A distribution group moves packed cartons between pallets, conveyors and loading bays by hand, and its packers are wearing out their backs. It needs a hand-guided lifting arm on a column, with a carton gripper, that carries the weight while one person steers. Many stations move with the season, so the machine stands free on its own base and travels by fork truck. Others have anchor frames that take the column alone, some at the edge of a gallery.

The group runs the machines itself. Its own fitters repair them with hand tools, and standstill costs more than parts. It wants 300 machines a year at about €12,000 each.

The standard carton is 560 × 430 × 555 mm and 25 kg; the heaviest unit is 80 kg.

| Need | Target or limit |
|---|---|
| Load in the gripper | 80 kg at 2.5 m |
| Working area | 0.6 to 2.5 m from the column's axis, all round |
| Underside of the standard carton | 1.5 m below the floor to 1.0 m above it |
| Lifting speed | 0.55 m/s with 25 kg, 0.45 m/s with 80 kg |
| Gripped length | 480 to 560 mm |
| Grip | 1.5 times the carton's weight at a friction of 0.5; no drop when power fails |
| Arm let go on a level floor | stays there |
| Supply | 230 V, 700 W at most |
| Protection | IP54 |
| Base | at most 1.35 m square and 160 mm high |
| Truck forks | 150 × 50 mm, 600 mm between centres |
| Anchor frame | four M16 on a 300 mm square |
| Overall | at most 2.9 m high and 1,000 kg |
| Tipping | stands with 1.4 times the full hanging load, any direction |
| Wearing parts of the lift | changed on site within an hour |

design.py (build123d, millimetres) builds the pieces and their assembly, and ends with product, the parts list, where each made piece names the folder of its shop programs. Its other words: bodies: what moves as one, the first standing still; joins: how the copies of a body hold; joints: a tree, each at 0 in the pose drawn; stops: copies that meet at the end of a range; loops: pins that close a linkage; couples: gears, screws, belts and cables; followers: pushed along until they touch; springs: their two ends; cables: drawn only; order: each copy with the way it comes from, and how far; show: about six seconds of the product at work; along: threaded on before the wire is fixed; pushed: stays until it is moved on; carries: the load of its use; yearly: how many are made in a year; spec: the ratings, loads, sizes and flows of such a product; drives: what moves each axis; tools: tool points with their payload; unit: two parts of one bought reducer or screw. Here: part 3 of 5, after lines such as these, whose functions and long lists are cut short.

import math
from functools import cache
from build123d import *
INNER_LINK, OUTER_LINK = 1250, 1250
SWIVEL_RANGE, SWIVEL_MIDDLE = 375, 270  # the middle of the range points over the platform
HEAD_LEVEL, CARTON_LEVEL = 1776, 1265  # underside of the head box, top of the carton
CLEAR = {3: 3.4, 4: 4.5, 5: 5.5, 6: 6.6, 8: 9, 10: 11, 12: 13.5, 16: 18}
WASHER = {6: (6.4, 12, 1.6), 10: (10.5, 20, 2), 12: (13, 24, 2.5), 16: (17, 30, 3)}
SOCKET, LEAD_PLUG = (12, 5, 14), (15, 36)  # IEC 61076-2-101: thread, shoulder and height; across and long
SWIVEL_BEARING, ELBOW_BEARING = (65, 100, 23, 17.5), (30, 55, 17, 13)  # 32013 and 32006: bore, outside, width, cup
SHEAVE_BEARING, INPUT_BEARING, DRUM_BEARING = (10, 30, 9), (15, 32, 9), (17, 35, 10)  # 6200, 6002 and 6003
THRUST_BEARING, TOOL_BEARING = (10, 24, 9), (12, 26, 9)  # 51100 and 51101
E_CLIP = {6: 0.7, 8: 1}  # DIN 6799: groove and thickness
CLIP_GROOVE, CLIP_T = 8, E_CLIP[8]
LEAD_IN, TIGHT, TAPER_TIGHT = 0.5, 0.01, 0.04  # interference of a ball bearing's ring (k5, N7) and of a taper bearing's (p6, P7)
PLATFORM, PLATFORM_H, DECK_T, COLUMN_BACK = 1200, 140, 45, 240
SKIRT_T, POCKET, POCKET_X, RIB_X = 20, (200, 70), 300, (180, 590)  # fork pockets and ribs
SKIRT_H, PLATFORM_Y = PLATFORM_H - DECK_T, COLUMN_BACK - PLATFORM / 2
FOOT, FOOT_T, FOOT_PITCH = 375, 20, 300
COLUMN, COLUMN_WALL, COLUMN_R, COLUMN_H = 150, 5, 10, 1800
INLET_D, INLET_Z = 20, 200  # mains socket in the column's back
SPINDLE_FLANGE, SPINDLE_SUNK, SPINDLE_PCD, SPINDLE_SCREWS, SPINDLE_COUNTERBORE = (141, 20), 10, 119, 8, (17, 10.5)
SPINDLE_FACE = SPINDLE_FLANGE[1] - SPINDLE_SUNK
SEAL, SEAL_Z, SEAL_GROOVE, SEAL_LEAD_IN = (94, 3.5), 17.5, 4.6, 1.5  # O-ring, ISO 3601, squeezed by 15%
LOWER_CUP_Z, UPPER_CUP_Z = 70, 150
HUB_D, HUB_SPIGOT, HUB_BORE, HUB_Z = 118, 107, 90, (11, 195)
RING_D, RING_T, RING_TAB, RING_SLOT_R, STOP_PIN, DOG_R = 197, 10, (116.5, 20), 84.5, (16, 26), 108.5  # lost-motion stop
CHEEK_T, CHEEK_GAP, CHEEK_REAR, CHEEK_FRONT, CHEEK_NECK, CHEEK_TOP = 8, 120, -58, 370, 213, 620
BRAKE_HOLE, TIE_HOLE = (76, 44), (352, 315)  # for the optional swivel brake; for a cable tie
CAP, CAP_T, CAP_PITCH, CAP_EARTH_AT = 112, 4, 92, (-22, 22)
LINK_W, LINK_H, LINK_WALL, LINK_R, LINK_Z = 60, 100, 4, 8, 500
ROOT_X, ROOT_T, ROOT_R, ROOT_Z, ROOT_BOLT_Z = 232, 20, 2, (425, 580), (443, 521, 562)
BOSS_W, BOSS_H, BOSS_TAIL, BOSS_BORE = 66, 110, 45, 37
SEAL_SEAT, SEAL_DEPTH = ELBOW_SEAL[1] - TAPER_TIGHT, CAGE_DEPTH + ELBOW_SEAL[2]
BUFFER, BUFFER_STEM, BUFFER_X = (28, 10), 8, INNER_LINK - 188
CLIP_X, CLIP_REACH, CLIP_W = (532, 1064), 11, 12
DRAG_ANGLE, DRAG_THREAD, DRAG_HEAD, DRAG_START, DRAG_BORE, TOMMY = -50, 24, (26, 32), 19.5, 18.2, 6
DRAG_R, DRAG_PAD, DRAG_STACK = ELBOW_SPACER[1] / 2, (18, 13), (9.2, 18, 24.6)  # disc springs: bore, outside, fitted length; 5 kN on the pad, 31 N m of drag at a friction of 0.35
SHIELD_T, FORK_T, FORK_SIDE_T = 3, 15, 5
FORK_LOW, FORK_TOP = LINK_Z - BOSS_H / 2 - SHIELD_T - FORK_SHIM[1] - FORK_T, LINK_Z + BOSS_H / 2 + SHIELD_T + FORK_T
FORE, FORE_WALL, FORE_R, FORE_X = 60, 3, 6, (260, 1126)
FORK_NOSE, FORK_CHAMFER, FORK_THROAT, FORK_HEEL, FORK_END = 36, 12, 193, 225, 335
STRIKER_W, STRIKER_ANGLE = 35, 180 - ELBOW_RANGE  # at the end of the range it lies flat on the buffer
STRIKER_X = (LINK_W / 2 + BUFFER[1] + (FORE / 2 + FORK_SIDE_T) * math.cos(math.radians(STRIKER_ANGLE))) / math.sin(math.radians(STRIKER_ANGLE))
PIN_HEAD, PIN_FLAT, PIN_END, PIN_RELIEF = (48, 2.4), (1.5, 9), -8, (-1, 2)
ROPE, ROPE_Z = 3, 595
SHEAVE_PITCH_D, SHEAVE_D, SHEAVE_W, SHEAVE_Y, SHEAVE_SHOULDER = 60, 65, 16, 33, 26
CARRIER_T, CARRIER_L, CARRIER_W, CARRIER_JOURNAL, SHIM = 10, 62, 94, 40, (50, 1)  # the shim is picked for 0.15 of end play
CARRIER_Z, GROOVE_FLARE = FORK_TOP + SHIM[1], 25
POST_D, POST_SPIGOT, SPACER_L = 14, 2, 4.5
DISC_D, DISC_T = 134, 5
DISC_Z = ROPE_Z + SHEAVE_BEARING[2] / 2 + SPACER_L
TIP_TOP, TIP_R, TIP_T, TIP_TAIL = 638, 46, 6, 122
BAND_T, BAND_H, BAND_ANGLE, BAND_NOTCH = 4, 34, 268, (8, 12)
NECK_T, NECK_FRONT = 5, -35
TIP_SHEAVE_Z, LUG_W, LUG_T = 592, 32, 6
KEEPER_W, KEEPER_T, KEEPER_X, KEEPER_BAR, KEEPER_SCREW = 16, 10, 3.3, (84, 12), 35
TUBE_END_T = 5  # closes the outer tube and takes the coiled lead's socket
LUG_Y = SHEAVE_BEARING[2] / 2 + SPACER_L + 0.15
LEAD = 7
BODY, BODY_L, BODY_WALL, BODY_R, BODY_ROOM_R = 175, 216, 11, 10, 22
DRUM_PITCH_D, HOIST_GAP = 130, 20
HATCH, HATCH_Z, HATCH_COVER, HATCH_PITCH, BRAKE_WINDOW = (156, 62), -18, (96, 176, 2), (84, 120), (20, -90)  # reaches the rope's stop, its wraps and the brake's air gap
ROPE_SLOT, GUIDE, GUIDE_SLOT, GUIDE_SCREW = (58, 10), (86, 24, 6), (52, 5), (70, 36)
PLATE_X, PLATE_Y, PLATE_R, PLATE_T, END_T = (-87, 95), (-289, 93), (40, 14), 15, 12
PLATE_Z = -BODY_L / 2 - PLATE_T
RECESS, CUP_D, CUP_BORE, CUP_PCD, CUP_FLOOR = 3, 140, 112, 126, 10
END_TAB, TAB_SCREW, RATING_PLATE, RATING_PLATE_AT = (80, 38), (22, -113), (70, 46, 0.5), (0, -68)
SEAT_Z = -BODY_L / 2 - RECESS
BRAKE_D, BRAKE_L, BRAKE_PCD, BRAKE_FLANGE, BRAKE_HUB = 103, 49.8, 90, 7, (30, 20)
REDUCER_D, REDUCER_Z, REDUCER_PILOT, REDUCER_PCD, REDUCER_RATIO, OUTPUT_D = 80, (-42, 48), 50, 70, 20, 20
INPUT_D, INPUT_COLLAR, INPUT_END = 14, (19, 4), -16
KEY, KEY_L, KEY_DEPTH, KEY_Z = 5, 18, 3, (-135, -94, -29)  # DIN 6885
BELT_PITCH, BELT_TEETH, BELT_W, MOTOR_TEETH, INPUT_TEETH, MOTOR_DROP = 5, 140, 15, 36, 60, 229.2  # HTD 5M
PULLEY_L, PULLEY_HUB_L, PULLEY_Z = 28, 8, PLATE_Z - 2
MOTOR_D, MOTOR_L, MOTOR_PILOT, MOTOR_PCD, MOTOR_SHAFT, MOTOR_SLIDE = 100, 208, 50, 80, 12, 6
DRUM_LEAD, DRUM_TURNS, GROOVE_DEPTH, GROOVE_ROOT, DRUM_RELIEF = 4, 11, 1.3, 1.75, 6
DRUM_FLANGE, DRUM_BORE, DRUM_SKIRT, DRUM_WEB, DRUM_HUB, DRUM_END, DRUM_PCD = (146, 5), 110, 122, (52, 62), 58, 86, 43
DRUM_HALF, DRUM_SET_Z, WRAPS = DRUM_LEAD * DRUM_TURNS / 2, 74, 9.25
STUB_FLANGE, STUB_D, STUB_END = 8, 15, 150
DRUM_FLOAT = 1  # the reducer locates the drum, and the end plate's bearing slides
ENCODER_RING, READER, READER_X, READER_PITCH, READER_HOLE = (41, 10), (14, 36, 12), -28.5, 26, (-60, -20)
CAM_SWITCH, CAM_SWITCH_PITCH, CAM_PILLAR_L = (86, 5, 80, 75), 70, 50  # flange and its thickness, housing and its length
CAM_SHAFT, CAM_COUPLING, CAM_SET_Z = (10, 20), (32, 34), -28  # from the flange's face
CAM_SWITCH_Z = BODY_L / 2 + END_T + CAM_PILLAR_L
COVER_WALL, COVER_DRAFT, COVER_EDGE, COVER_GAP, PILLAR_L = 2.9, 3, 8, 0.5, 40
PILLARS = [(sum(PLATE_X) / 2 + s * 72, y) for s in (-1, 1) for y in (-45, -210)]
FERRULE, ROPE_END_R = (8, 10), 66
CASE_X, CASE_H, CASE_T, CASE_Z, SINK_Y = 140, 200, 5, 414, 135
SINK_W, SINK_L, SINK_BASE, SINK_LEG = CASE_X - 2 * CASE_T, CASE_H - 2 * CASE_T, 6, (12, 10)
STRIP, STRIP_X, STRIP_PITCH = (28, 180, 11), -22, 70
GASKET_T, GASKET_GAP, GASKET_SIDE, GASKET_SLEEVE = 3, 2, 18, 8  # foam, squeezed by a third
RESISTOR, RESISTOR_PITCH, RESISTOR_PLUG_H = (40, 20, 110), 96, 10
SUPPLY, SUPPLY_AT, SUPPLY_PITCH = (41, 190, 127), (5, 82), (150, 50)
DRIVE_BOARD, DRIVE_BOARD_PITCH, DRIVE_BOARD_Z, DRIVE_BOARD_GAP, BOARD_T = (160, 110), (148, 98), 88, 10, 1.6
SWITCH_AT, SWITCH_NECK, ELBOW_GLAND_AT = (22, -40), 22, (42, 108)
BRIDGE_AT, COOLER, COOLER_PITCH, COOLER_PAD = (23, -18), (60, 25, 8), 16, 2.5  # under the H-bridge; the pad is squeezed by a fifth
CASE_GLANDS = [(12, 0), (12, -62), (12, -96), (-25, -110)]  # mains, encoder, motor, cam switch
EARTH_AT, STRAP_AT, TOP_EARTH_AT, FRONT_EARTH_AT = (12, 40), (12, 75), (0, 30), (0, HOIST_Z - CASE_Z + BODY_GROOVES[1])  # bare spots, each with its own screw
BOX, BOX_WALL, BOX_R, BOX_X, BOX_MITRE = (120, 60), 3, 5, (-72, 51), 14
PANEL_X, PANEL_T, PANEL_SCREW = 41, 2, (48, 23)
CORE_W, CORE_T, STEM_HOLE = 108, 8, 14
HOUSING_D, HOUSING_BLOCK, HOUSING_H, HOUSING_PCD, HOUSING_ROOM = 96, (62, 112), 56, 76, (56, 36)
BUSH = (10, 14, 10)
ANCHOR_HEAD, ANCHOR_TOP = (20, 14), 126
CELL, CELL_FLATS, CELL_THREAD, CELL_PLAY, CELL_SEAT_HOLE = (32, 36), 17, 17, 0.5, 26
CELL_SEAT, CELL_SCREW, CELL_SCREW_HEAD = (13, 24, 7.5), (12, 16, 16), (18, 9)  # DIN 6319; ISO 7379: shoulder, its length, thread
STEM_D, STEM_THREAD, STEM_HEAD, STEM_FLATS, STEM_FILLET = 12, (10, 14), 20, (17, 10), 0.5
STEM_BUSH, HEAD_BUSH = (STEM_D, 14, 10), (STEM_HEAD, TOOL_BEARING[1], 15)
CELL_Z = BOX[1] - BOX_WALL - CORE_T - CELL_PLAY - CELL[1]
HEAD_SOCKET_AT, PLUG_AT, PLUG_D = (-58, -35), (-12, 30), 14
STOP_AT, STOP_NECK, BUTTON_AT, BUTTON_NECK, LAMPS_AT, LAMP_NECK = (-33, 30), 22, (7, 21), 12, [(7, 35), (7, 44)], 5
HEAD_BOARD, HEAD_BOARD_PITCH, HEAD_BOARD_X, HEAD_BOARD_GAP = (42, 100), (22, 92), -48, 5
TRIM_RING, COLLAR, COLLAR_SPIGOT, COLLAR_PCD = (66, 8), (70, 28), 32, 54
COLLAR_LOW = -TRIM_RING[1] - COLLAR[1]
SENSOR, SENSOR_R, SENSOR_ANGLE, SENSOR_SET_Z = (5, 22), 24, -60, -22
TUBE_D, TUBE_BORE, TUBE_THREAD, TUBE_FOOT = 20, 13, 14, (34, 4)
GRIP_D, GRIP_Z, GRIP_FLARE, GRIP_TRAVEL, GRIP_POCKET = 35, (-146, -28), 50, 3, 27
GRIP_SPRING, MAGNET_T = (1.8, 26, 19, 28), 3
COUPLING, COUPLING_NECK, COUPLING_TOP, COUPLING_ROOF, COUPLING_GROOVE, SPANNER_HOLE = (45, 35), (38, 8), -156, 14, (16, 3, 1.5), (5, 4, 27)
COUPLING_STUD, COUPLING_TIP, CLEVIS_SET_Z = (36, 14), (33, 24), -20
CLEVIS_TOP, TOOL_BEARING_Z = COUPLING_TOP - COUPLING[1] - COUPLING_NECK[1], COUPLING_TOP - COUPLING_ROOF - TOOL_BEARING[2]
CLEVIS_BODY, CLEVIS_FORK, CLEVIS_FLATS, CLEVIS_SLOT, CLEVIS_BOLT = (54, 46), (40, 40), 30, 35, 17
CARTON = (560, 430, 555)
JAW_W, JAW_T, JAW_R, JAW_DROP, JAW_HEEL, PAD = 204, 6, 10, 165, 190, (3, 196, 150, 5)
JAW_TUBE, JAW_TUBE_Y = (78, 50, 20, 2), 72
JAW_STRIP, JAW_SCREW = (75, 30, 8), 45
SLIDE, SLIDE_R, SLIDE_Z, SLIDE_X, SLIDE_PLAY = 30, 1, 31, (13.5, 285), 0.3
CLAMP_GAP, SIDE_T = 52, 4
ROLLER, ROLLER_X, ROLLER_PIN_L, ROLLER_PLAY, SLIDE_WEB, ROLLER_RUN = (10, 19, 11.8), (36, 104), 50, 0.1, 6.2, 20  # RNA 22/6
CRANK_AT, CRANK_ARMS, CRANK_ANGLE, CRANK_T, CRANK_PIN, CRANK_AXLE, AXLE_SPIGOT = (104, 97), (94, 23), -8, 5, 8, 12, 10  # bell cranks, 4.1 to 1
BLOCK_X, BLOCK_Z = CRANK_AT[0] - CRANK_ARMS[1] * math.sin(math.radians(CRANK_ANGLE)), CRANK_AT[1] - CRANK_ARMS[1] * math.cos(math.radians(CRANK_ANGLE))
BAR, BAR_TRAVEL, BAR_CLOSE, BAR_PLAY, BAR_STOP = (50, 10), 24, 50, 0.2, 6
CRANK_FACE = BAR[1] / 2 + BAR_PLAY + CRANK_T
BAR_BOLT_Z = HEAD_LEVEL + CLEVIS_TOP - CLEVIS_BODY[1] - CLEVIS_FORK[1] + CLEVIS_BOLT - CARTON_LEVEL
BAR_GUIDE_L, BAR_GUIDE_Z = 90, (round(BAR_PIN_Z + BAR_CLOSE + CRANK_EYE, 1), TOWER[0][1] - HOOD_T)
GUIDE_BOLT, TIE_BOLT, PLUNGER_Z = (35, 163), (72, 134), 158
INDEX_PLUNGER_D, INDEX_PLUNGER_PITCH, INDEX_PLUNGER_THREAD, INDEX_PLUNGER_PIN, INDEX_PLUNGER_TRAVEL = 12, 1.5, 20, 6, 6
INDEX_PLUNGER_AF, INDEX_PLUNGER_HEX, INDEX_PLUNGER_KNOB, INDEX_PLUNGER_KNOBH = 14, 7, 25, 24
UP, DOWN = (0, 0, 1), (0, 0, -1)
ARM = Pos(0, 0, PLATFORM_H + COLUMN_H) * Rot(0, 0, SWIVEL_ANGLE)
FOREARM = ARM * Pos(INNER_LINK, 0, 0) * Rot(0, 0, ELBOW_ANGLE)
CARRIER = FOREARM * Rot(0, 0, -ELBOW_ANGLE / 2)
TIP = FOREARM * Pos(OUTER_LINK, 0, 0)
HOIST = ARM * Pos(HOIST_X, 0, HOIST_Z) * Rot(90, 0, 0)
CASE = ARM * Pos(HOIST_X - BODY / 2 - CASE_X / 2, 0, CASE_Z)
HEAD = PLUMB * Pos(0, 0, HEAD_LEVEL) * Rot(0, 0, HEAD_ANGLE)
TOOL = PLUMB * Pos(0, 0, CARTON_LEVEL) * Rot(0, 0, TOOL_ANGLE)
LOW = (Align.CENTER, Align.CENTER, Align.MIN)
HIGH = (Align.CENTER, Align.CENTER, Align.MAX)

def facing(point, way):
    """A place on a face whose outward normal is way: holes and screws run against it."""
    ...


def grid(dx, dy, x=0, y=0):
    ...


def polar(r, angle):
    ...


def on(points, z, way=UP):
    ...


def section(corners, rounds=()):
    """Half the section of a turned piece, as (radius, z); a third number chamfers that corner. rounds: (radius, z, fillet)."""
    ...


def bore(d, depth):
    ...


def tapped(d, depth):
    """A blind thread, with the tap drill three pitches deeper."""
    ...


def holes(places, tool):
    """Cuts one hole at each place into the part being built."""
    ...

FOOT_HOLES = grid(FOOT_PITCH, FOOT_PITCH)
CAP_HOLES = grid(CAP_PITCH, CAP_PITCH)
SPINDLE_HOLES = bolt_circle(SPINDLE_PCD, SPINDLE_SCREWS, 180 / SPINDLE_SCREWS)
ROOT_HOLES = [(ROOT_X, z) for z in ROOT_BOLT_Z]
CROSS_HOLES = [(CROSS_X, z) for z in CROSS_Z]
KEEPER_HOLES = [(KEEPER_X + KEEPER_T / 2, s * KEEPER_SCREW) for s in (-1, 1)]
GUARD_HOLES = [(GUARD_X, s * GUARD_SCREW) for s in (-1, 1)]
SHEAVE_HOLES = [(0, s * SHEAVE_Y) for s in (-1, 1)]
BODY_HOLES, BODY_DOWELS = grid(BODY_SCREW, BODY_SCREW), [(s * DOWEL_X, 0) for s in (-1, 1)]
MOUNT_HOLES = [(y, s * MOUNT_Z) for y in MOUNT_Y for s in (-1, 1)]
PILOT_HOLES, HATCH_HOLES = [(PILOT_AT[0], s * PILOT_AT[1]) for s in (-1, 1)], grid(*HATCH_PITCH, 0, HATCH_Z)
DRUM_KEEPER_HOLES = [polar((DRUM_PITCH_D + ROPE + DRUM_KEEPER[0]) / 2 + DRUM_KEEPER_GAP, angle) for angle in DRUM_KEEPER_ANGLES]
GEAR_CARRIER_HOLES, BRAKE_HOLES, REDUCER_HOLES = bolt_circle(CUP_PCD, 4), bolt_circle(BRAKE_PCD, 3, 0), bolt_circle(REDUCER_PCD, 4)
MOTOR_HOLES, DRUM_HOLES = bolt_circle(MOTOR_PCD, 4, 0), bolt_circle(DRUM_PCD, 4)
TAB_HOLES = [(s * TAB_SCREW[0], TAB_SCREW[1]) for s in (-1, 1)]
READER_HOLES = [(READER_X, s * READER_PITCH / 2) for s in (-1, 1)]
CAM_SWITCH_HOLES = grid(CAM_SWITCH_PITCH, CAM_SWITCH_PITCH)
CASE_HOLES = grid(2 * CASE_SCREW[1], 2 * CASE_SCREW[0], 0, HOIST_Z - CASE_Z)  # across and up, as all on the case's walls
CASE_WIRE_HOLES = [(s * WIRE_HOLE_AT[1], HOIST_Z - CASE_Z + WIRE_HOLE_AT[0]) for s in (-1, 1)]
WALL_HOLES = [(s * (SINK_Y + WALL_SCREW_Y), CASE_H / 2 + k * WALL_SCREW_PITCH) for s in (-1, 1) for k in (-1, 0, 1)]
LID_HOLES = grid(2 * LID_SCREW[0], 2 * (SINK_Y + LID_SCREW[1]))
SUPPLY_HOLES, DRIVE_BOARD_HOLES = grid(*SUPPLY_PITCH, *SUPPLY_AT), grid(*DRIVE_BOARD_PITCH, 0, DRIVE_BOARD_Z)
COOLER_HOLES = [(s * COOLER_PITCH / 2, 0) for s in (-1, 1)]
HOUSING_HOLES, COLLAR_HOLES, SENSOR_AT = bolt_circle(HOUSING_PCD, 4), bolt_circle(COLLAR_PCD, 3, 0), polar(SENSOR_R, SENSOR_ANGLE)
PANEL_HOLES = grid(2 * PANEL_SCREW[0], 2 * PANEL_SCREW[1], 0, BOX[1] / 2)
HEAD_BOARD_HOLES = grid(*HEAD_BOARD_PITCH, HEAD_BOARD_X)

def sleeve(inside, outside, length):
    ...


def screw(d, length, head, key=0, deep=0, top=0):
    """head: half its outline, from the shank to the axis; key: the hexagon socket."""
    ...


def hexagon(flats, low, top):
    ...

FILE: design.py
def make_buffer():
    with BuildPart() as buffer:
        revolve(section([(0, BUFFER[1]), (BUFFER[0] / 2, BUFFER[1], 1), (BUFFER[0] / 2, 0), (BUFFER_STEM / 2, 0), (BUFFER_STEM / 2, -LINK_WALL), (BUFFER_STEM / 2 + 0.7, -LINK_WALL),
                         (BUFFER_STEM / 2 - 1.5, -LINK_WALL - 5), (0, -LINK_WALL - 5)]), Axis.Z)
    return buffer.part


def make_cable_clip():
    """Its screw stands at the origin; the cable runs along x."""
    with BuildPart() as clip:
        with BuildSketch(Plane.YZ):
            with Locations((CLIP_REACH, LEAD / 2 + 2.5)):
                Circle(LEAD / 2 + 2)
            with Locations((-6, 0)):
                Rectangle(CLIP_REACH + 6, 2, align=Align.MIN)
            with Locations((CLIP_REACH, LEAD / 2 + 2.5)):
                Circle(LEAD / 2 + 0.1, mode=Mode.SUBTRACT)
        extrude(amount=CLIP_W / 2, both=True)
        holes([Pos(0, 0, 2)], bore(CLEAR[4], 2))
    return clip.part


def make_lead_bush(size):
    outside, hole, length = size
    with BuildPart() as bush:
        revolve(section([(hole / 2, 1), (outside / 2 + 1.5, 1), (outside / 2 + 1.5, 0), (outside / 2, 0), (outside / 2, -length, 0.3), (hole / 2, -length)]), Axis.Z)
    return bush.part


def make_ferrule():
    return sleeve(ROPE, *FERRULE)


def keyed_bore(d, key, depth, length):
    """DIN 6885, with the keyway toward +x."""
    with BuildPart() as hole:
        Cylinder(d / 2, length, align=LOW)
        Box(d / 2 + depth, key, length, align=(Align.MIN, Align.CENTER, Align.MIN))
    return hole.part


def make_motor():
    r = MOTOR_D / 2
    with BuildPart() as motor:
        revolve(section([(8, -3), (MOTOR_PILOT / 2, -3), (MOTOR_PILOT / 2, 0), (r, 0), (r, MOTOR_L, 2), (r - 4, MOTOR_L), (r - 4, MOTOR_L + 36, 4), (28, MOTOR_L + 36), (28, MOTOR_L + 48, 3),
                         (0, MOTOR_L + 48), (0, MOTOR_L + 30), (8, MOTOR_L + 30), (8, MOTOR_L - 10), (31, MOTOR_L - 10), (31, 22), (8, 22)]), Axis.Z)
        with Locations(*[facing((*polar(r - 8, a), MOTOR_L + 17), (*polar(1, a), 0)) for a in (45, 225, 315)]):
            Cylinder(10, 9, align=LOW)  # brush caps
        with Locations(facing((*polar(r - 8, 135), MOTOR_L + 17), (*polar(1, 135), 0))):
            Cylinder(11, 28, align=LOW)  # plug for power and encoder
        holes(on(MOTOR_HOLES, 0, DOWN), tapped(6, 16))
    return motor.part


def make_motor_rotor():
    shoulder = PULLEY_Z + BODY_L / 2
    with BuildPart() as rotor:
        revolve(section([(0, shoulder - PULLEY_L), (MOTOR_SHAFT / 2, shoulder - PULLEY_L, LEAD_IN), (MOTOR_SHAFT / 2, shoulder), (7.95, shoulder), (7.95, 22.2), (30.5, 22.2), (30.5, MOTOR_L - 10.2),
                         (7.95, MOTOR_L - 10.2), (7.95, MOTOR_L + 28), (0, MOTOR_L + 28)]), Axis.Z)
        with Locations((0, 0, shoulder - 1)):
            Box(MOTOR_SHAFT / 2 + 1.5, 4, 22, align=(Align.MIN, Align.CENTER, Align.MAX))  # its key
    return rotor.part


def pitch_radius(teeth):
    return teeth * BELT_PITCH / (2 * math.pi)


def make_pulley(teeth, hub, hole, key, depth, screw_d, flanged):
    tip = pitch_radius(teeth) - 0.57
    with BuildPart() as pulley:
        Cylinder(hub / 2, PULLEY_HUB_L, align=HIGH)
        with BuildSketch(Plane.XY.offset(-PULLEY_L)):
            Circle(tip)
            with PolarLocations(tip, teeth):
                SlotOverall(4.3, 3.1, mode=Mode.SUBTRACT)
        extrude(amount=PULLEY_L - PULLEY_HUB_L)
        if flanged:
            with Locations((0, 0, -PULLEY_HUB_L), (0, 0, 1.5 - PULLEY_L)):
                Cylinder(tip + 2.4, 1.5, align=HIGH)
        holes([Pos(0, 0, -PULLEY_L)], keyed_bore(hole, key, depth, PULLEY_L))
        holes([facing((hub / 2, 0, -PULLEY_HUB_L / 2), (1, 0, 0))], bore(screw_d, hub / 2))
    return pulley.part


def make_belt():
    large, small = pitch_radius(INPUT_TEETH), pitch_radius(MOTOR_TEETH)
    lean = math.asin((large - small) / MOTOR_DROP)
    run = MOTOR_DROP * math.cos(lean)
    with BuildPart() as belt:
        with BuildSketch():
            for grow, mode in ((1.17, Mode.ADD), (-0.55, Mode.SUBTRACT)):
                a, b = large + grow, small + grow
                top, low = (a * math.cos(lean), -a * math.sin(lean)), (b * math.cos(lean), -MOTOR_DROP - b * math.sin(lean))
                with BuildLine():
                    ThreePointArc(top, (0, a), (-top[0], top[1]))
                    Line((-top[0], top[1]), (-low[0], low[1]))
                    ThreePointArc((-low[0], low[1]), (0, -MOTOR_DROP - b), low)
                    Line(low, top)
                make_face(mode=mode)
            with Locations(*[(s * ((large - 1.1) * math.cos(lean) - t * math.sin(lean)), -(large - 1.1) * math.sin(lean) - t * math.cos(lean))
                             for s in (-1, 1) for t in range(4 * BELT_PITCH, int(run) - 2 * BELT_PITCH, BELT_PITCH)]):
                Circle(1.5)
        extrude(amount=BELT_W / 2, both=True)
    return belt.part


def make_brake():
    disc = (BRAKE_PCD - 11) / 2
    with BuildPart() as brake:
        revolve(section([(13, 0), (BRAKE_D / 2, 0), (BRAKE_D / 2, BRAKE_FLANGE), (BRAKE_D / 2 - 1, BRAKE_FLANGE), (BRAKE_D / 2 - 1, 20), (BRAKE_D / 2, 20), (BRAKE_D / 2, BRAKE_L, 1),
                         (BRAKE_HUB[0] / 2 + 0.5, BRAKE_L), (BRAKE_HUB[0] / 2 + 0.5, 2 * BRAKE_FLANGE + 0.2), (disc + 1, 2 * BRAKE_FLANGE + 0.2), (disc + 1, BRAKE_FLANGE), (13, BRAKE_FLANGE)]), Axis.Z)
        holes(on(BRAKE_HOLES, BRAKE_L), bore(CLEAR[5], BRAKE_L))
    return brake.part


def make_brake_rotor():
    with BuildPart() as rotor:
        Cylinder((BRAKE_PCD - 11) / 2, BRAKE_FLANGE, align=LOW)
        Cylinder(BRAKE_HUB[0] / 2, BRAKE_HUB[1], align=LOW)
        holes([Location()], keyed_bore(INPUT_D, KEY, 2.3, BRAKE_HUB[1]))
    return rotor.part

def make_reducer():
    low, top = REDUCER_Z
    with BuildPart() as case:
        revolve(section([(13.05, low - 4), (REDUCER_PILOT / 2 - 0.01, low - 4, LEAD_IN), (REDUCER_PILOT / 2 - 0.01, low), (REDUCER_D / 2, low), (REDUCER_D / 2, top, 2), (12.55, top),
                         (12.55, top - 6), (28, top - 6), (28, INPUT_END + 2), (13.05, INPUT_END + 2)]), Axis.Z)
        holes(on(REDUCER_HOLES, low, DOWN), tapped(6, 12))
    return case.part


def make_reducer_input():
    low = REDUCER_Z[0] - 2
    with BuildPart() as hub:
        with Locations((0, 0, low)):
            Cylinder(13, INPUT_END + 3 - low, align=LOW)
        holes([Pos(0, 0, low)], keyed_bore(INPUT_D - 0.02, KEY, 2.3, INPUT_END + 1 - low))
    return hub.part


def make_reducer_output():
    end = DRUM_END - 4
    with BuildPart() as shaft:
        revolve(section([(0, INPUT_END + 3.5), (27.5, INPUT_END + 3.5), (27.5, REDUCER_Z[1] - 6.1), (12.5, REDUCER_Z[1] - 6.1), (12.5, DRUM_WEB[0]), (OUTPUT_D / 2, DRUM_WEB[0]), (OUTPUT_D / 2, end, LEAD_IN), (0, end)]), Axis.Z)
        with Locations((0, 0, DRUM_WEB[0] + 1)):
            Box(OUTPUT_D / 2 + 2.5, 6, 28, align=(Align.MIN, Align.CENTER, Align.MIN))  # its key
    return shaft.part


def make_encoder_ring():
    with BuildPart() as ring:
        add(sleeve(STUB_D, *ENCODER_RING))
        holes([facing((ENCODER_RING[0] / 2, 0, ENCODER_RING[1] / 2), (1, 0, 0))], bore(4, ENCODER_RING[0] / 2))
    return ring.part


def make_encoder_reader():
    with BuildPart() as reader:
        with BuildSketch():
            with Locations((READER_X, 0)):
                RectangleRounded(*READER[:2], 4)
        extrude(amount=READER[2])
        holes(on(READER_HOLES, READER[2]), bore(CLEAR[3], READER[2]))
    return reader.part


def make_cam_switch():
    """Stops the lift past either end of its travel, whatever the encoder reads."""
    flange, thick, housing, length = CAM_SWITCH
    with BuildPart() as switch:
        with BuildSketch():
            RectangleRounded(flange, flange, 8)
        extrude(amount=thick)
        Cylinder(housing / 2, thick + length, align=LOW)
        holes(on(CAM_SWITCH_HOLES, thick), bore(CLEAR[5], thick))
        holes([facing((0, 0, 0), DOWN)], bore(CAM_SHAFT[0] + 0.2, CAM_SHAFT[1] + 5))
    return switch.part


def make_cam_switch_shaft():
    """With the coupling that takes the drum shaft's end."""
    (d, end), (outside, length) = CAM_SHAFT, CAM_COUPLING
    low, floor = -2 - length, 16 - length
    with BuildPart() as shaft:
        revolve(section([(STUB_D / 2, low), (outside / 2, low, LEAD_IN), (outside / 2, -2, LEAD_IN), (d / 2, -2), (d / 2, end, LEAD_IN), (0, end), (0, floor), (STUB_D / 2, floor)]), Axis.Z)
        holes([facing((outside / 2, 0, CAM_SET_Z), (1, 0, 0))], bore(4, outside / 2))
    return shaft.part


def make_pillar(length=PILLAR_L):
    with BuildPart() as pillar:
        add(hexagon(8, 0, length))
        Cylinder(2.5, 8, align=HIGH)
        holes([Pos(0, 0, length)], tapped(5, 10))
    return pillar.part


def make_power_supply():
    with BuildPart() as supply:
        Box(*SUPPLY, align=(Align.MIN, Align.CENTER, Align.CENTER))
        with Locations((SUPPLY[0] / 2, 0, SUPPLY[2] / 2)):
            Box(14, 90, 12, align=LOW)  # terminal strip
        holes([facing((SUPPLY[0], 60, 0), (1, 0, 0))], bore(58, 2))  # fan
        holes([facing((0, y, z), (-1, 0, 0)) for y, z in grid(*SUPPLY_PITCH)], tapped(4, 7))
    return supply.part


def make_rating_plate():
    with BuildPart() as plate:
        with BuildSketch():
            RectangleRounded(*RATING_PLATE[:2], 2)
        extrude(amount=RATING_PLATE[2])
    return plate.part


def make_thermal_pad():
    with BuildPart() as pad:
        Box(*COOLER[:2], COOLER_PAD, align=LOW)
    return pad.part


def make_resistor():
    with BuildPart() as resistor:
        Box(RESISTOR[0], RESISTOR[2], 3, align=LOW)
        Box(RESISTOR[0], RESISTOR_PITCH - 14, RESISTOR[1], align=LOW)
        holes(on([(0, s * RESISTOR_PITCH / 2) for s in (-1, 1)], 3), bore(CLEAR[4], 3))
    return resistor.part


def make_switch_plate():
    with BuildPart() as plate:
        with BuildSketch():
            RectangleRounded(64, 64, 5)
        extrude(amount=4)
        with Locations(*on(grid(48, 48), 4)):
            Cylinder(3.5, 1.5, align=LOW)  # screws of its face plate
        Cylinder(SWITCH_NECK / 2, CASE_T + 8, align=HIGH)
        holes([Pos(0, 0, 4)], bore(10.1, 10))
    return plate.part


def make_switch_knob():
    with BuildPart() as knob:
        Cylinder(24, 10, align=LOW)
        with BuildSketch():
            SlotOverall(48, 12)
        extrude(amount=18)
        Cylinder(5, 9, align=HIGH)
    return knob.part


def contact_block(size, neck):
    with BuildPart() as block:
        Box(*size, align=HIGH)
        holes([Location()], bore(neck, 10))
    return block.part


def make_stop_body():
    with BuildPart() as body:
        revolve(section([(0, -10), (STOP_NECK / 2, -10), (STOP_NECK / 2, 0), (14.5, 0), (14.5, 11, 1.5), (9.1, 11), (9.1, -4), (0, -4)]), Axis.Z)
    return body.part


def make_stop_head():
    with BuildPart() as head:
        revolve(section([(0, 0), (9, 0), (9, 15), (16, 15, 1), (16, 31, 3), (9, 31), (9, 30.4), (8, 30.4), (8, 31), (0, 31)]), Axis.Z)
        with Locations((0, 0, 26)):
            with PolarLocations(16, 12):
                Box(1.4, 1.2, 10, mode=Mode.SUBTRACT)
    return head.part


def make_float_button():
    with BuildPart() as button:
        revolve(section([(0, -20), (BUTTON_NECK / 2, -20), (BUTTON_NECK / 2, 0), (9, 0), (9, 3), (7, 7), (4.5, 7), (4.5, 11, 1), (0, 11)]), Axis.Z)
    return button.part


def make_button_nut():
    with BuildPart() as nut:
        add(hexagon(15, -2.5, 0))
        holes([Location()], bore(BUTTON_NECK, 2.5))
    return nut.part


def make_lamp():
    with BuildPart() as lamp:
        revolve(section([(0, -9), (LAMP_NECK / 2 - 0.025, -9, 0.3), (LAMP_NECK / 2 - 0.025, 0), (3.3, 0), (3.3, 2.5, 1.5), (0, 2.5)]), Axis.Z)
    return lamp.part


def make_hole_plug():
    with BuildPart() as plug:
        revolve(section([(0, 1.5), (PLUG_D / 2 + 2, 1.5, 0.8), (PLUG_D / 2 + 2, 0), (PLUG_D / 2, 0), (PLUG_D / 2, -BOX_WALL), (PLUG_D / 2 + 0.4, -BOX_WALL), (PLUG_D / 2 - 0.4, -7),
                         (PLUG_D / 2 - 1.2, -7), (PLUG_D / 2 - 1.2, 0), (0, 0)]), Axis.Z)
    return plug.part


def make_load_cell():
    """It hangs on a spherical washer, so that it feels no bending."""
    with BuildPart() as cell:
        revolve(section([(0, 0), (9.5, 0), (9.5, 8), (CELL[0] / 2, 8), (CELL[0] / 2, CELL[1] - 2), (10, CELL[1] - 2), (10, CELL[1]), (0, CELL[1])]), Axis.Z)
        with Locations(*[(0, s * CELL_FLATS) for s in (-1, 1)]):
            Box(CELL[0], CELL_FLATS, 8, align=LOW, mode=Mode.SUBTRACT)
        holes([facing((0, 0, 0), DOWN), Pos(0, 0, CELL[1])], bore(STEM_THREAD[0], CELL_THREAD))
    return cell.part


def make_shoulder_screw():
    (d, shoulder, length), (head, high) = CELL_SCREW, CELL_SCREW_HEAD
    return screw(STEM_THREAD[0], length, [(STEM_THREAD[0] / 2, 0), (d / 2, 0), (d / 2, shoulder), (head / 2, shoulder), (head / 2, shoulder + high, 0.8), (0, shoulder + high)], 6, 5, shoulder + high)


def make_bush(size):
    return sleeve(size[0] + 0.02, size[1] + 0.04, size[2])


def make_hall_sensor():
    with BuildPart() as sensor:
        Cylinder(SENSOR[0] / 2, SENSOR[1] - 1, align=LOW)
    return sensor.part


def make_earth_terminal():
    with BuildPart() as terminal:
        add(sleeve(4.3, 8, 0.8))
        with Locations((0, -3, 0)):
            Box(4, 5, 0.8, align=(Align.CENTER, Align.MAX, Align.MIN))
        with Locations((0, -7, 0)):
            Box(4, 8, 4, align=(Align.CENTER, Align.MAX, Align.MIN))
    return terminal.part


def make_star_knob():
    with BuildPart() as knob:
        add(screw(8, JAW_SCREW, [(4, 0), (8, 0), (8, 8), (15, 10), (15, 18, 2), (0, 18)]))
        with Locations((0, 0, 14)):
            with PolarLocations(17, 6):
                Cylinder(5, 12, mode=Mode.SUBTRACT)
    return knob.part


def make_index_plunger_body():
    with BuildPart() as body:
        Cylinder(INDEX_PLUNGER_D / 2, INDEX_PLUNGER_THREAD, align=(Align.CENTER, Align.CENTER, Align.MAX))
        chamfer(body.edges().group_by(Axis.Z)[0], 0.6 * INDEX_PLUNGER_PITCH)
        with BuildSketch():
            RegularPolygon(INDEX_PLUNGER_AF / 2, 6, major_radius=False)
        extrude(amount=INDEX_PLUNGER_HEX)
        Cylinder(INDEX_PLUNGER_PIN / 2 + 0.03, 4 * INDEX_PLUNGER_THREAD, mode=Mode.SUBTRACT)
    return body.part


def make_index_plunger_plunger():
    low, r = INDEX_PLUNGER_HEX + 0.3, INDEX_PLUNGER_KNOB / 2  # the knob's underside
    with BuildPart() as plunger:
        with Locations((0, 0, -INDEX_PLUNGER_THREAD - INDEX_PLUNGER_TRAVEL)):
            Cylinder(INDEX_PLUNGER_PIN / 2, INDEX_PLUNGER_THREAD + INDEX_PLUNGER_TRAVEL + low + 1, align=(Align.CENTER, Align.CENTER, Align.MIN))
        chamfer(plunger.edges().group_by(Axis.Z)[0], 0.08 * INDEX_PLUNGER_PIN)
        with BuildSketch(Plane.XZ):
            with BuildLine():
                neck = Spline((0.62 * r, low), (0.94 * r, low + 0.55 * INDEX_PLUNGER_KNOBH), tangents=((-0.1, 1), (1, 0.9)))
                rim = ThreePointArc(neck @ 1, (r, low + 0.65 * INDEX_PLUNGER_KNOBH), (0.93 * r, low + 0.76 * INDEX_PLUNGER_KNOBH))
                crown = Spline(rim @ 1, (0, low + INDEX_PLUNGER_KNOBH), tangents=((-0.6, 0.5), (-1, 0)))
                Polyline(crown @ 1, (0, low), neck @ 0)
            make_face()
        revolve(axis=Axis.Z)
    return plunger.part


def make_carton():
    with BuildPart() as carton:
        Box(*CARTON, align=HIGH)
        fillet(carton.edges(), 4)
        with BuildSketch():
            Rectangle(CARTON[0] + 2, 2)  # where the flaps meet
        extrude(amount=-2, mode=Mode.SUBTRACT)
    return carton.part


# ================================================================ where each copy stands
FLIP, UPRIGHT = Rot(180, 0, 0), Rot(90, 0, 0)  # UPRIGHT stands a flat piece up, with its thickness toward -y
SIDES = (1, -1)
DECK = Pos(0, 0, PLATFORM_H)
FLANGE = Pos(0, 0, PLATFORM_H + COLUMN_H)
ELBOW = ARM * Pos(INNER_LINK, 0, LINK_Z)
DRAG = ELBOW * Location(Plane((0, 0, 0), (*polar(1, DRAG_ANGLE + 90), 0), (*polar(1, DRAG_ANGLE), 0)))
SHEAVES = [*(CARRIER * Pos(x, y, ROPE_Z) for x, y in SHEAVE_HOLES), TIP * Pos(-SHEAVE_PITCH_D / 2, 0, TIP_SHEAVE_Z) * UPRIGHT]
TAPERS = [ARM * Pos(0, 0, LOWER_CUP_Z) * FLIP, ARM * Pos(0, 0, UPPER_CUP_Z)]
ELBOW_TAPERS = [ELBOW * turn * Pos(0, 0, BOSS_H / 2 - ELBOW_BEARING[2]) for turn in (FLIP, Location())]
MOTOR = HOIST * Pos(0, -MOTOR_DROP, 0)
ROTOR = MOTOR * Rot(0, 0, 45)
FRONT_WALL = CASE * Location(Plane((CASE_X / 2, 0, 0), (0, 1, 0), (1, 0, 0)))
REAR_WALL = CASE * Location(Plane((-CASE_X / 2 - GASKET_GAP, 0, 0), (0, -1, 0), (-1, 0, 0)))
SINKS = [CASE * Pos(0, 0, CASE_H / 2) * turn * Pos(0, SINK_Y, 0) for turn in (Location(), FLIP)]
STRIPS = [sink * Pos(STRIP_X, SINK_BASE, 0) * Rot(-90, 0, 0) for sink in SINKS]
RESISTOR_PLACE = SINKS[1] * Pos(STRIP_X, 0, 0) * UPRIGHT
SUPPLY_PLACE = CASE * Pos(CASE_T - CASE_X / 2 - GASKET_GAP, *SUPPLY_AT)
BOARD_PLACE = FRONT_WALL * Pos(0, DRIVE_BOARD_Z, -CASE_T - DRIVE_BOARD_GAP) * Rot(0, 180, 0)
COOLER_PLACE = BOARD_PLACE * Pos(*BRIDGE_AT, -DRIVE_BOARD_GAP)
SWITCH = CASE * Pos(*SWITCH_AT, CASE_H)
EARTHS = [CASE * Pos(*EARTH_AT, CASE_T), FRONT_WALL * Pos(*FRONT_EARTH_AT, -CASE_T) * Rot(0, 180, 0), CASE * Pos(*TOP_EARTH_AT, CASE_H - CASE_T) * Rot(0, 180, 0),
          CASE * Pos(*STRAP_AT, 0) * Rot(0, 180, 0), ARM * Pos(*CAP_EARTH_AT, HUB_Z[1] + CAP_T) * Rot(0, 0, 180)]
PANEL = HEAD * Location(Plane((PANEL_X, 0, 0), (0, 1, 0), (1, 0, 0)))
BACK = HEAD * Location(Plane((BOX_X[0], 0, 0), (0, -1, 0), (-1, 0, 0)))
STOP, BUTTON = (PANEL * Pos(*p, PANEL_T) for p in (STOP_AT, BUTTON_AT))
FLOOR_TOP, BEARING_Z = BOX_WALL + CORE_T, BOX[1] + HOUSING_ROOM[1]
HEAD_BOARD_PLACE = HEAD * Pos(HEAD_BOARD_X, 0, FLOOR_TOP + HEAD_BOARD_GAP)
COUPLING_PLACE = TOOL * Pos(0, 0, HEAD_LEVEL - CARTON_LEVEL)
HALVES = [TOOL * Rot(0, 0, turn) for turn in (0, 180)]
CRANKS = [half * UPRIGHT * Pos(*CRANK_AT) * Rot(0, 0, -CRANK_ANGLE) for half in HALVES]
CRANK_PINS = [crank * Pos(*p) * Rot(0, 0, CRANK_ANGLE) for crank in CRANKS for p in ((-CRANK_ARMS[0], 0), (0, -CRANK_ARMS[1]))]
CLAMP_FACE = CLAMP_GAP / 2 + SIDE_T
ROLLER_AXES = [half * Pos(x, 0, SLIDE_Z) * UPRIGHT for half in HALVES for x in ROLLER_X]
PLUNGER_PLACE = TOOL * facing((0, -CLAMP_GAP / 2, PLUNGER_Z), (0, -1, 0))
CLIPS = [ARM * Pos(x, -CLIP_REACH, LINK_Z - LINK_H / 2) * Rot(0, 180, 0) for x in CLIP_X]
CLIPS += [FOREARM * Location(Plane((FORK_HEEL, CLIP_REACH, FORK_LOW + FORK_T / 2), UP, (1, 0, 0)))]
TUBE_END = FOREARM * Location(Plane((FORE_X[1], 0, FORK_TOP - FORE / 2), UP, (1, 0, 0)))


def placed(frame, points, z, way=UP):
    return [frame * p for p in on(points, z, way)]


def sideways(frame, points, y, sides=SIDES):
    return [frame * facing((x, s * y, z), (0, s, 0)) for s in sides for x, z in points]


at = {
    "Deck": [Pos(0, 0, SKIRT_H)],
    "Skirt": [Pos(0, PLATFORM_Y + s * (PLATFORM - SKIRT_T) / 2, 0) * UPRIGHT for s in SIDES],
    "Platform rib": [Pos(s * x, PLATFORM_Y, 0) for x in RIB_X for s in SIDES],
    "Foot": [DECK],
    "Foot washer": placed(DECK, FOOT_HOLES, FOOT_T),
    "Foot bolt": placed(DECK, FOOT_HOLES, FOOT_T + WASHER[16][2]),
    "Column": [DECK * Pos(0, 0, FOOT_T)],
    "Mains inlet": [DECK * facing((0, COLUMN / 2, FOOT_T + INLET_Z), (0, 1, 0))],
    "Column flange": [FLANGE],
    "Spindle": [FLANGE],
    "Spindle screw": placed(FLANGE, SPINDLE_HOLES, SPINDLE_FACE - SPINDLE_COUNTERBORE[1]),
    "Stop pin": [FLANGE * Pos(*polar(RING_SLOT_R, SWIVEL_MIDDLE), RING_T - STOP_PIN[1])],
    "Stop ring": [FLANGE * Rot(0, 0, SWIVEL_MIDDLE - 180)],
    "Swivel bearing cup": TAPERS,
    "Swivel bearing cone": TAPERS,
    "Swivel seal": [FLANGE * Pos(0, 0, SEAL_Z)],
    "Swivel nut": [FLANGE * Pos(0, 0, UPPER_CUP_Z + SWIVEL_BEARING[2])],
    "Hub": [ARM],
    "Hub web": [ARM * Pos(0, 0, z) for z in (HUB_Z[0], HUB_Z[1] - CHEEK_T)],
    "Cheek": [ARM * Pos(0, y, 0) * UPRIGHT for y in (CHEEK_GAP / 2 + CHEEK_T, -CHEEK_GAP / 2)],
    "Stop dog screw": placed(ARM, [(DOG_R, 0)], HUB_Z[0], DOWN),
    "Stop dog nut": placed(ARM, [(DOG_R, 0)], HUB_Z[0] + CHEEK_T),
    "Blanking screw": sideways(ARM, [BRAKE_HOLE], CHEEK_GAP / 2 + CHEEK_T),
    "Hub cap": [ARM * Pos(0, 0, HUB_Z[1])],
    "Hub cap screw": placed(ARM, CAP_HOLES, HUB_Z[1] + CAP_T),
    "Hub gland": [ARM * Pos(0, 0, HUB_Z[1] + CAP_T)],
    "Root plate": [ARM * Pos(ROOT_X, 0, 0)],
    "Inner tube": [ARM * Pos(0, 0, LINK_Z)],
    "Cross bar": [ARM * Pos(x, 0, z) for x, z in CROSS_HOLES],
    "Elbow boss": [ELBOW],
    "Root washer": sideways(ARM, ROOT_HOLES, CHEEK_GAP / 2 + CHEEK_T),
    "Root bolt": sideways(ARM, ROOT_HOLES, CHEEK_GAP / 2 + CHEEK_T + WASHER[10][2]),
    "Cross bar washer": sideways(ARM, CROSS_HOLES, CHEEK_GAP / 2 + CHEEK_T),
    "Cross bar bolt": sideways(ARM, CROSS_HOLES, CHEEK_GAP / 2 + CHEEK_T + WASHER[12][2]),
    "Elbow buffer": sideways(ARM, [(BUFFER_X, LINK_Z)], LINK_W / 2),
    "Cable clip": CLIPS,
    "Clip screw": [clip * Pos(0, 0, 2) for clip in CLIPS],
    "Elbow seal": [p * Pos(0, 0, ELBOW_BEARING[2] - SEAL_DEPTH) for p in ELBOW_TAPERS],
    "Elbow spacer": [ELBOW],
    "Elbow bearing cup": ELBOW_TAPERS,
    "Elbow bearing cone": ELBOW_TAPERS,
    "Bearing shield": [p * Pos(0, 0, ELBOW_BEARING[2]) for p in ELBOW_TAPERS],
    "Fork shim": [FOREARM * Pos(0, 0, FORK_LOW + FORK_T)],
    "Drag screw": [DRAG],
    "Drag pad": [DRAG],
    "Drag spring": [DRAG * Pos(0, 0, DRAG_R + DRAG_PAD[1])],
    "Fork top": [FOREARM * Pos(0, 0, FORK_TOP - FORK_T)],
    "Fork bottom": [FOREARM * Pos(0, 0, FORK_LOW)],
    "Fork side": [FOREARM * Pos(0, y, 0) * UPRIGHT for y in (FORE / 2 + FORK_SIDE_T, -FORE / 2)],
    "Fork striker": [FOREARM * Pos(STRIKER_X, s * (FORE / 2 + FORK_SIDE_T), FORK_LOW + FORK_T) * Rot(0, 0, s * STRIKER_ANGLE) * Pos(0, -s * FORK_SIDE_T / 2, 0) for s in SIDES],
    "Outer tube": [FOREARM * Pos(0, 0, FORK_TOP - FORE / 2)],
    "Tube end": [TUBE_END * Pos(0, 0, -TUBE_END_T)],
    "Tip socket": [TUBE_END],
    "Neck plate": [TIP * Pos(0, y, 0) * UPRIGHT for y in (FORE / 2 + NECK_T, -FORE / 2)],
    "Tip plate": [TIP * Pos(0, 0, TIP_TOP - TIP_T)],
    "Tip band": [TIP * Pos(0, 0, TIP_TOP - BAND_H)],
    "Tip lug": [SHEAVES[2] * Pos(0, 0, z) for z in (LUG_Y, -LUG_Y - LUG_T)],
    "Rope keeper": [TIP * Location(Plane((KEEPER_X, 0, TIP_TOP - TIP_T), (0, 1, 0), (1, 0, 0)))],
    "Rope guard": [TIP * Pos(0, 0, TIP_TOP - TIP_T)],
    "Keeper screw": placed(TIP, KEEPER_HOLES + GUARD_HOLES, TIP_TOP),
    "Tip pin": [SHEAVES[2] * Pos(0, 0, LUG_Y + LUG_T)],
    "Tip pin clip": [SHEAVES[2] * Pos(0, 0, -LUG_Y - LUG_T - 0.33 - CLIP_T) * Rot(0, 0, 90)],
    "Elbow pin": [FOREARM * Pos(0, 0, FORK_LOW)],
    "Elbow nut": [FOREARM * Pos(0, 0, FORK_LOW) * FLIP],
    "Elbow pin set screw": [FOREARM * facing((PIN_FLAT[0] - ELBOW_BEARING[0] / 2 - 20, 0, FORK_LOW + FORK_T / 2), (-1, 0, 0))],
    "Carrier shim": [FOREARM * Pos(0, 0, FORK_TOP)],
    "Sheave carrier": [CARRIER * Pos(0, 0, CARRIER_Z)],
    "Sheave post": placed(CARRIER, SHEAVE_HOLES, CARRIER_Z + CARRIER_T),
    "Sheave": SHEAVES,
    "Sheave bearing outer ring": [p * Pos(0, 0, -SHEAVE_BEARING[2] / 2) for p in SHEAVES],
    "Sheave bearing inner ring": [p * Pos(0, 0, -SHEAVE_BEARING[2] / 2) for p in SHEAVES],
    "Sheave circlip": [p * Pos(0, 0, SHEAVE_BEARING[2] / 2 + 0.05) for p in SHEAVES],
    "Sheave spacer": [*(p * Pos(0, 0, SHEAVE_BEARING[2] / 2) for p in SHEAVES), SHEAVES[2] * Pos(0, 0, -SHEAVE_BEARING[2] / 2 - SPACER_L)],
    "Sheave cover": [CARRIER * Pos(0, 0, DISC_Z)],
    "Sheave screw": placed(CARRIER, SHEAVE_HOLES, DISC_Z + DISC_T),
    "Drive plate": [HOIST * Pos(0, 0, PLATE_Z)],
    "Input bearing outer ring": [HOIST * Pos(0, 0, SEAT_Z - INPUT_BEARING[2])],
    "Input bearing inner ring": [HOIST * Pos(0, 0, SEAT_Z - INPUT_BEARING[2])],
    "Input shaft": [HOIST],
    "Shaft key": [HOIST * Location(Plane((d / 2 - KEY_DEPTH, 0, z), UP, (1, 0, 0))) for z, d in zip(KEY_Z, (INPUT_BEARING[0], INPUT_D, INPUT_D))],
    "Brake": [HOIST * Pos(0, 0, SEAT_Z)],
    "Brake rotor": [HOIST * Pos(0, 0, SEAT_Z + BRAKE_FLANGE + 0.1)],
    "Brake screw": placed(HOIST, BRAKE_HOLES, SEAT_Z + BRAKE_L),
    "Gear carrier": [HOIST],
    "Gear carrier screw": placed(HOIST, GEAR_CARRIER_HOLES, PLATE_Z, DOWN),
    "Reducer": [HOIST],
    "Reducer input": [HOIST],
    "Reducer output": [HOIST],
    "Reducer screw": placed(HOIST, REDUCER_HOLES, REDUCER_Z[0] - CUP_FLOOR, DOWN),
    "Drum": [HOIST],
    "Drum set screw": [HOIST * facing((OUTPUT_D / 2 + 2.5 + 12, 0, DRUM_SET_Z), (1, 0, 0))],
    "Drum rope stop": [HOIST * Pos(0, ROPE_END_R, DRUM_HALF + DRUM_RELIEF + DRUM_FLANGE[1])],
    "Drum shaft": [HOIST],
    "Drum shaft screw": placed(HOIST, DRUM_HOLES, DRUM_END + STUB_FLANGE),
    "Drum keeper": placed(HOIST, DRUM_KEEPER_HOLES, 0),
    "Drum keeper screw": placed(HOIST, DRUM_KEEPER_HOLES, PLATE_Z, DOWN),
    "Hoist body": [HOIST],
    "Body dowel": [p * Pos(0, 0, -9) for s in SIDES for p in placed(HOIST, BODY_DOWELS, s * BODY_L / 2, (0, 0, s))],
    "Hoist pilot pin": [HOIST * facing((BODY / 2 - BODY_WALL + 1, y, z), (1, 0, 0)) for y, z in PILOT_HOLES],
    "Inspection cover": [HOIST * Pos(0, -BODY / 2, HATCH_Z) * UPRIGHT],
    "Inspection cover screw": sideways(HOIST, HATCH_HOLES, BODY / 2 + HATCH_COVER[2], [-1]),
    "Drive plate screw": placed(HOIST, BODY_HOLES, PLATE_Z, DOWN),
    "End plate": [HOIST * Pos(0, 0, BODY_L / 2)],
    "End plate screw": placed(HOIST, BODY_HOLES, BODY_L / 2 + END_T),
    "Tab screw": placed(HOIST, TAB_HOLES, BODY_L / 2 + END_T),
    "Rating plate": placed(HOIST, [RATING_PLATE_AT], BODY_L / 2 + END_T),
    "Drum bearing outer ring": [HOIST * Pos(0, 0, BODY_L / 2 - DRUM_FLOAT)],
    "Drum bearing inner ring": [HOIST * Pos(0, 0, BODY_L / 2 - DRUM_FLOAT)],
    "Drum encoder ring": [HOIST * Pos(0, 0, BODY_L / 2 + DRUM_BEARING[2] + 4)],
    "Encoder set screw": [HOIST * facing((STUB_D / 2 + 8, 0, BODY_L / 2 + DRUM_BEARING[2] + 4 + ENCODER_RING[1] / 2), (1, 0, 0))],
    "Drum encoder reader": [HOIST * Pos(0, 0, BODY_L / 2 + END_T)],
    "Reader screw": placed(HOIST, READER_HOLES, BODY_L / 2 + END_T + READER[2]),
    "Cam switch pillar": placed(HOIST, CAM_SWITCH_HOLES, BODY_L / 2 + END_T),
    "Cam switch": [HOIST * Pos(0, 0, CAM_SWITCH_Z)],
    "Cam switch shaft": [HOIST * Pos(0, 0, CAM_SWITCH_Z)],
    "Cam switch screw": placed(HOIST, CAM_SWITCH_HOLES, CAM_SWITCH_Z + CAM_SWITCH[1]),
    "Cam switch set screw": [HOIST * facing((STUB_D / 2 + 8, 0, CAM_SWITCH_Z + CAM_SET_Z), (1, 0, 0))],
    "Rope guide": [HOIST * Pos(BODY / 2, 0, 0)],
    "Rope guide screw": [HOIST * facing((BODY / 2 + GUIDE[2], GUIDE_SCREW[0], s * GUIDE_SCREW[1]), (1, 0, 0)) for s in SIDES],
    "Motor": [MOTOR * Pos(0, 0, -BODY_L / 2)],
    "Motor rotor": [ROTOR * Pos(0, 0, -BODY_L / 2)],
    "Motor washer": placed(MOTOR, MOTOR_HOLES, PLATE_Z, DOWN),
    "Motor screw": placed(MOTOR, MOTOR_HOLES, PLATE_Z - WASHER[6][2], DOWN),
    "Pulley spacer": [HOIST * Pos(0, 0, PULLEY_Z)],
    "Input pulley": [HOIST * Pos(0, 0, PULLEY_Z)],
    "Input pulley set screw": [HOIST * facing((INPUT_BEARING[0] / 2 - KEY_DEPTH + KEY + 12, 0, PULLEY_Z - PULLEY_HUB_L / 2), (1, 0, 0))],
    "Motor pulley": [ROTOR * Pos(0, 0, PULLEY_Z)],
    "Motor pulley set screw": [ROTOR * facing((MOTOR_SHAFT / 2 + 1.5 + 10, 0, PULLEY_Z - PULLEY_HUB_L / 2), (1, 0, 0))],
    "Timing belt": [HOIST * Pos(0, 0, PULLEY_Z - (PULLEY_L + PULLEY_HUB_L) / 2)],
    "Cover pillar": placed(HOIST, PILLARS, PLATE_Z, DOWN),
    "Belt cover": [HOIST * Pos(0, 0, PLATE_Z)],
    "Belt cover screw": placed(HOIST, PILLARS, PLATE_Z - PILLAR_L - COVER_WALL, DOWN),
    "Hoist spacer": [HOIST * facing((BODY / 2, y, z), (1, 0, 0)) for y, z in MOUNT_HOLES],
    "Hoist screw": [HOIST * facing((BODY / 2 + HOIST_GAP + ROOT_T, y, z), (1, 0, 0)) for y, z in MOUNT_HOLES],
    "Case front": [FRONT_WALL],
    "Case rear": [REAR_WALL],
    "Case gasket": [REAR_WALL * Pos(0, CASE_H / 2, -CASE_T - GASKET_T)],
    "Gasket sleeve": placed(REAR_WALL, WALL_HOLES, -CASE_T, DOWN),
    "Heat sink": SINKS,
    "Front wall screw": placed(FRONT_WALL, WALL_HOLES, 0),
    "Rear wall screw": placed(REAR_WALL, WALL_HOLES, 0),
    "Case screw": placed(FRONT_WALL, CASE_HOLES, -CASE_T, DOWN),
    "Wire bush": placed(FRONT_WALL, CASE_WIRE_HOLES, -CASE_T, DOWN),
    "Sink strip": STRIPS,
    "Strip screw": [p * Pos(0, k * STRIP_PITCH, STRIP[2]) for p in STRIPS for k in (-1, 0, 1)],
    "Braking resistor": [RESISTOR_PLACE],
    "Resistor screw with thread lock": [RESISTOR_PLACE * Pos(0, s * RESISTOR_PITCH / 2, 3) for s in SIDES],

    "Power supply": [SUPPLY_PLACE],
    "Supply screw": placed(REAR_WALL, [(-y, z) for y, z in SUPPLY_HOLES], 0),
    "Cooling block": [COOLER_PLACE],
    "Cooling block screw": placed(COOLER_PLACE, COOLER_HOLES, COOLER[2]),
    "Thermal pad": [COOLER_PLACE * Pos(0, 0, COOLER[2])],
    "Drive board": [BOARD_PLACE],
    "Drive board spacer": placed(BOARD_PLACE, grid(*DRIVE_BOARD_PITCH), -DRIVE_BOARD_GAP),
    "Drive board screw": placed(BOARD_PLACE, grid(*DRIVE_BOARD_PITCH), BOARD_T),
    "Case top": [CASE * Pos(0, 0, CASE_H - CASE_T)],
    "Case bottom": [CASE],
    "Lid screw": placed(CASE, LID_HOLES, CASE_H) + placed(CASE, LID_HOLES, 0, DOWN),
    "Case gland": placed(CASE, CASE_GLANDS, 0, DOWN),
    "Angle gland": [CASE * Pos(*ELBOW_GLAND_AT, CASE_H) * Rot(0, 0, 55)],
    "Earth terminal": EARTHS,
    "Earth screw": [p * Pos(0, 0, 0.8) for p in EARTHS],
    "Main switch": [SWITCH],
    "Main switch knob": [SWITCH * Pos(0, 0, 4.1)],
    "Main switch contacts": [SWITCH * Pos(0, 0, -CASE_T)],
    "Rope anchor": [HEAD],
    "Rope ferrule": [HEAD * Pos(0, 0, BEARING_Z - ANCHOR_HEAD[1])],
    "Anchor clip": [HEAD * Pos(0, 0, BOX[1] + HOUSING_H + 0.33)],
    "Thrust bearing race": [HEAD * Pos(0, 0, BEARING_Z)],
    "Thrust bearing washer": [HEAD * Pos(0, 0, BEARING_Z + THRUST_BEARING[2] - 2.5)],
    "Swivel bush": [HEAD * Pos(0, 0, BOX[1] + HOUSING_H - BUSH[2])],
    "Swivel housing": [HEAD * Pos(0, 0, BOX[1])],
    "Housing screw": placed(HEAD, HOUSING_HOLES, BOX[1] + HOUSING_H - 6),
    "Head box": [HEAD],
    "Cell plate": [HEAD * Pos(0, 0, BOX[1] - BOX_WALL - CORE_T)],
    "Floor plate": [HEAD * Pos(0, 0, BOX_WALL)],
    "Sensor lead bush": placed(HEAD, [SENSOR_AT], FLOOR_TOP),
    "Load cell": [HEAD * Pos(0, 0, CELL_Z)],
    "Load cell seat": [HEAD * Pos(0, 0, BOX[1] - BOX_WALL)],
    "Load cell screw": [HEAD * Pos(0, 0, CELL_Z + CELL[1])],
    "Head board": [HEAD_BOARD_PLACE],
    "Head board spacer": placed(HEAD, HEAD_BOARD_HOLES, FLOOR_TOP),
    "Head board screw": placed(HEAD_BOARD_PLACE, grid(*HEAD_BOARD_PITCH), BOARD_T),
    "Head panel": [PANEL],
    "Head back": [BACK],
    "Panel screw": placed(PANEL, PANEL_HOLES, PANEL_T) + placed(BACK, PANEL_HOLES, PANEL_T),
    "Stop button": [STOP],
    "Stop button head": [STOP],
    "Stop button contacts": [STOP * Pos(0, 0, -PANEL_T)],
    "Float button": [BUTTON],
    "Float button nut": [BUTTON * Pos(0, 0, -PANEL_T)],
    "Float lamp": placed(PANEL, LAMPS_AT[:1], PANEL_T),
    "Alarm lamp": placed(PANEL, LAMPS_AT[1:], PANEL_T),
    "Service plug": [HEAD * facing((PLUG_AT[0], BOX[0] / 2, PLUG_AT[1]), (0, 1, 0))],
    "Head socket": [HEAD * Pos(*HEAD_SOCKET_AT, BOX[1])],
    "Lead plug": [p * Pos(0, 0, SOCKET[1]) for p in (TUBE_END, HEAD * Pos(*HEAD_SOCKET_AT, BOX[1]))],
    "Trim ring": [HEAD],
    "Collar": [HEAD],
    "Collar screw": placed(HEAD, COLLAR_HOLES, COLLAR_LOW + 6, DOWN),
    "Grip sensor": [HEAD * Pos(*SENSOR_AT, -TRIM_RING[1] - SENSOR[1])],
    "Sensor set screw": [HEAD * facing((*polar(SENSOR_R + SENSOR[0] / 2 + 8, SENSOR_ANGLE), SENSOR_SET_Z), (*polar(1, SENSOR_ANGLE), 0))],
    "Grip tube": [HEAD],
    "Grip": [HEAD],
    "Grip magnet": [HEAD * Pos(0, 0, -TUBE_THREAD - GRIP_SPRING[2] - MAGNET_T)],
    "Grip spring": [HEAD * Pos(0, 0, z) for z in (-TUBE_THREAD - GRIP_SPRING[2], GRIP_Z[0] - GRIP_TRAVEL)],
    "Stem": [HEAD],
    "Stem bush": [HEAD * Pos(0, 0, GRIP_Z[0] - GRIP_TRAVEL - TUBE_FOOT[1]), COUPLING_PLACE * Pos(0, 0, COUPLING_TOP - STEM_BUSH[2])],
    "Tool bearing race": [HEAD * Pos(0, 0, TOOL_BEARING_Z)],
    "Tool bearing washer": [HEAD * Pos(0, 0, TOOL_BEARING_Z + TOOL_BEARING[2] - 2.5)],
    "Coupling": [COUPLING_PLACE],
    "Coupling bush": [COUPLING_PLACE * Pos(0, 0, CLEVIS_TOP - COUPLING_TIP[1])],
    "Clevis": [COUPLING_PLACE * Pos(0, 0, CLEVIS_TOP)],
    "Clevis set screw": sideways(COUPLING_PLACE, [(0, CLEVIS_TOP + CLEVIS_SET_Z)], COUPLING_TIP[0] / 2 + 10, [1]),
    "Clevis bolt": sideways(TOOL, [(0, BAR_BOLT_Z)], CLEVIS_FLATS / 2, [-1]),
    "Clevis nut": sideways(TOOL, [(0, BAR_BOLT_Z)], CLEVIS_FLATS / 2, [1]),
    "Lifting bar": [TOOL * UPRIGHT],
    "Bar stop pin": [TOOL * UPRIGHT * Pos(0, BAR_GUIDE_Z[1] + BAR_TRAVEL + BAR_STOP / 2, -12)],
    "Crank": [p * Pos(0, 0, z) for p in CRANKS for z in (CRANK_FACE - CRANK_T, -CRANK_FACE)],
    "Crank pin": [p * Pos(0, 0, CRANK_FACE) for p in CRANK_PINS],
    "Crank pin clip": [p * Pos(0, 0, -CRANK_FACE - 0.33 - E_CLIP[6]) * Rot(0, 0, 90) for p in CRANK_PINS],
    "Crank block": CRANK_PINS[1::2],
    "Crank axle": CRANKS,
    "Slide guide": [TOOL],
    "Roller pin": [p * Pos(0, 0, -ROLLER_PIN_L / 2) for p in ROLLER_AXES],
    "Slide roller": [p * turn * Pos(0, 0, SLIDE_WEB / 2 + 0.2) for p in ROLLER_AXES for turn in (Location(), FLIP)],
    "Jaw slide": [half * Pos(0, 0, SLIDE_Z) for half in HALVES],
    "Slide lug": [half * UPRIGHT * Pos(BLOCK_X, BLOCK_Z) for half in HALVES],
    "Jaw": HALVES,
    "Jaw strip": [half * Pos(JAW_HEEL, 0, SLIDE_Z - SLIDE / 2 - JAW_T) for half in HALVES],
    "Jaw tube": [half * Pos(JAW_HEEL + 2, s * JAW_TUBE_Y, SLIDE_Z - SLIDE / 2 + JAW_TUBE[2] / 2) for half in HALVES for s in SIDES],
    "Jaw pad": [half * Location(Plane((CARTON[0] / 2, 0, 3 - JAW_DROP + PAD[2] / 2), (0, 1, 0), (1, 0, 0))) for half in HALVES],
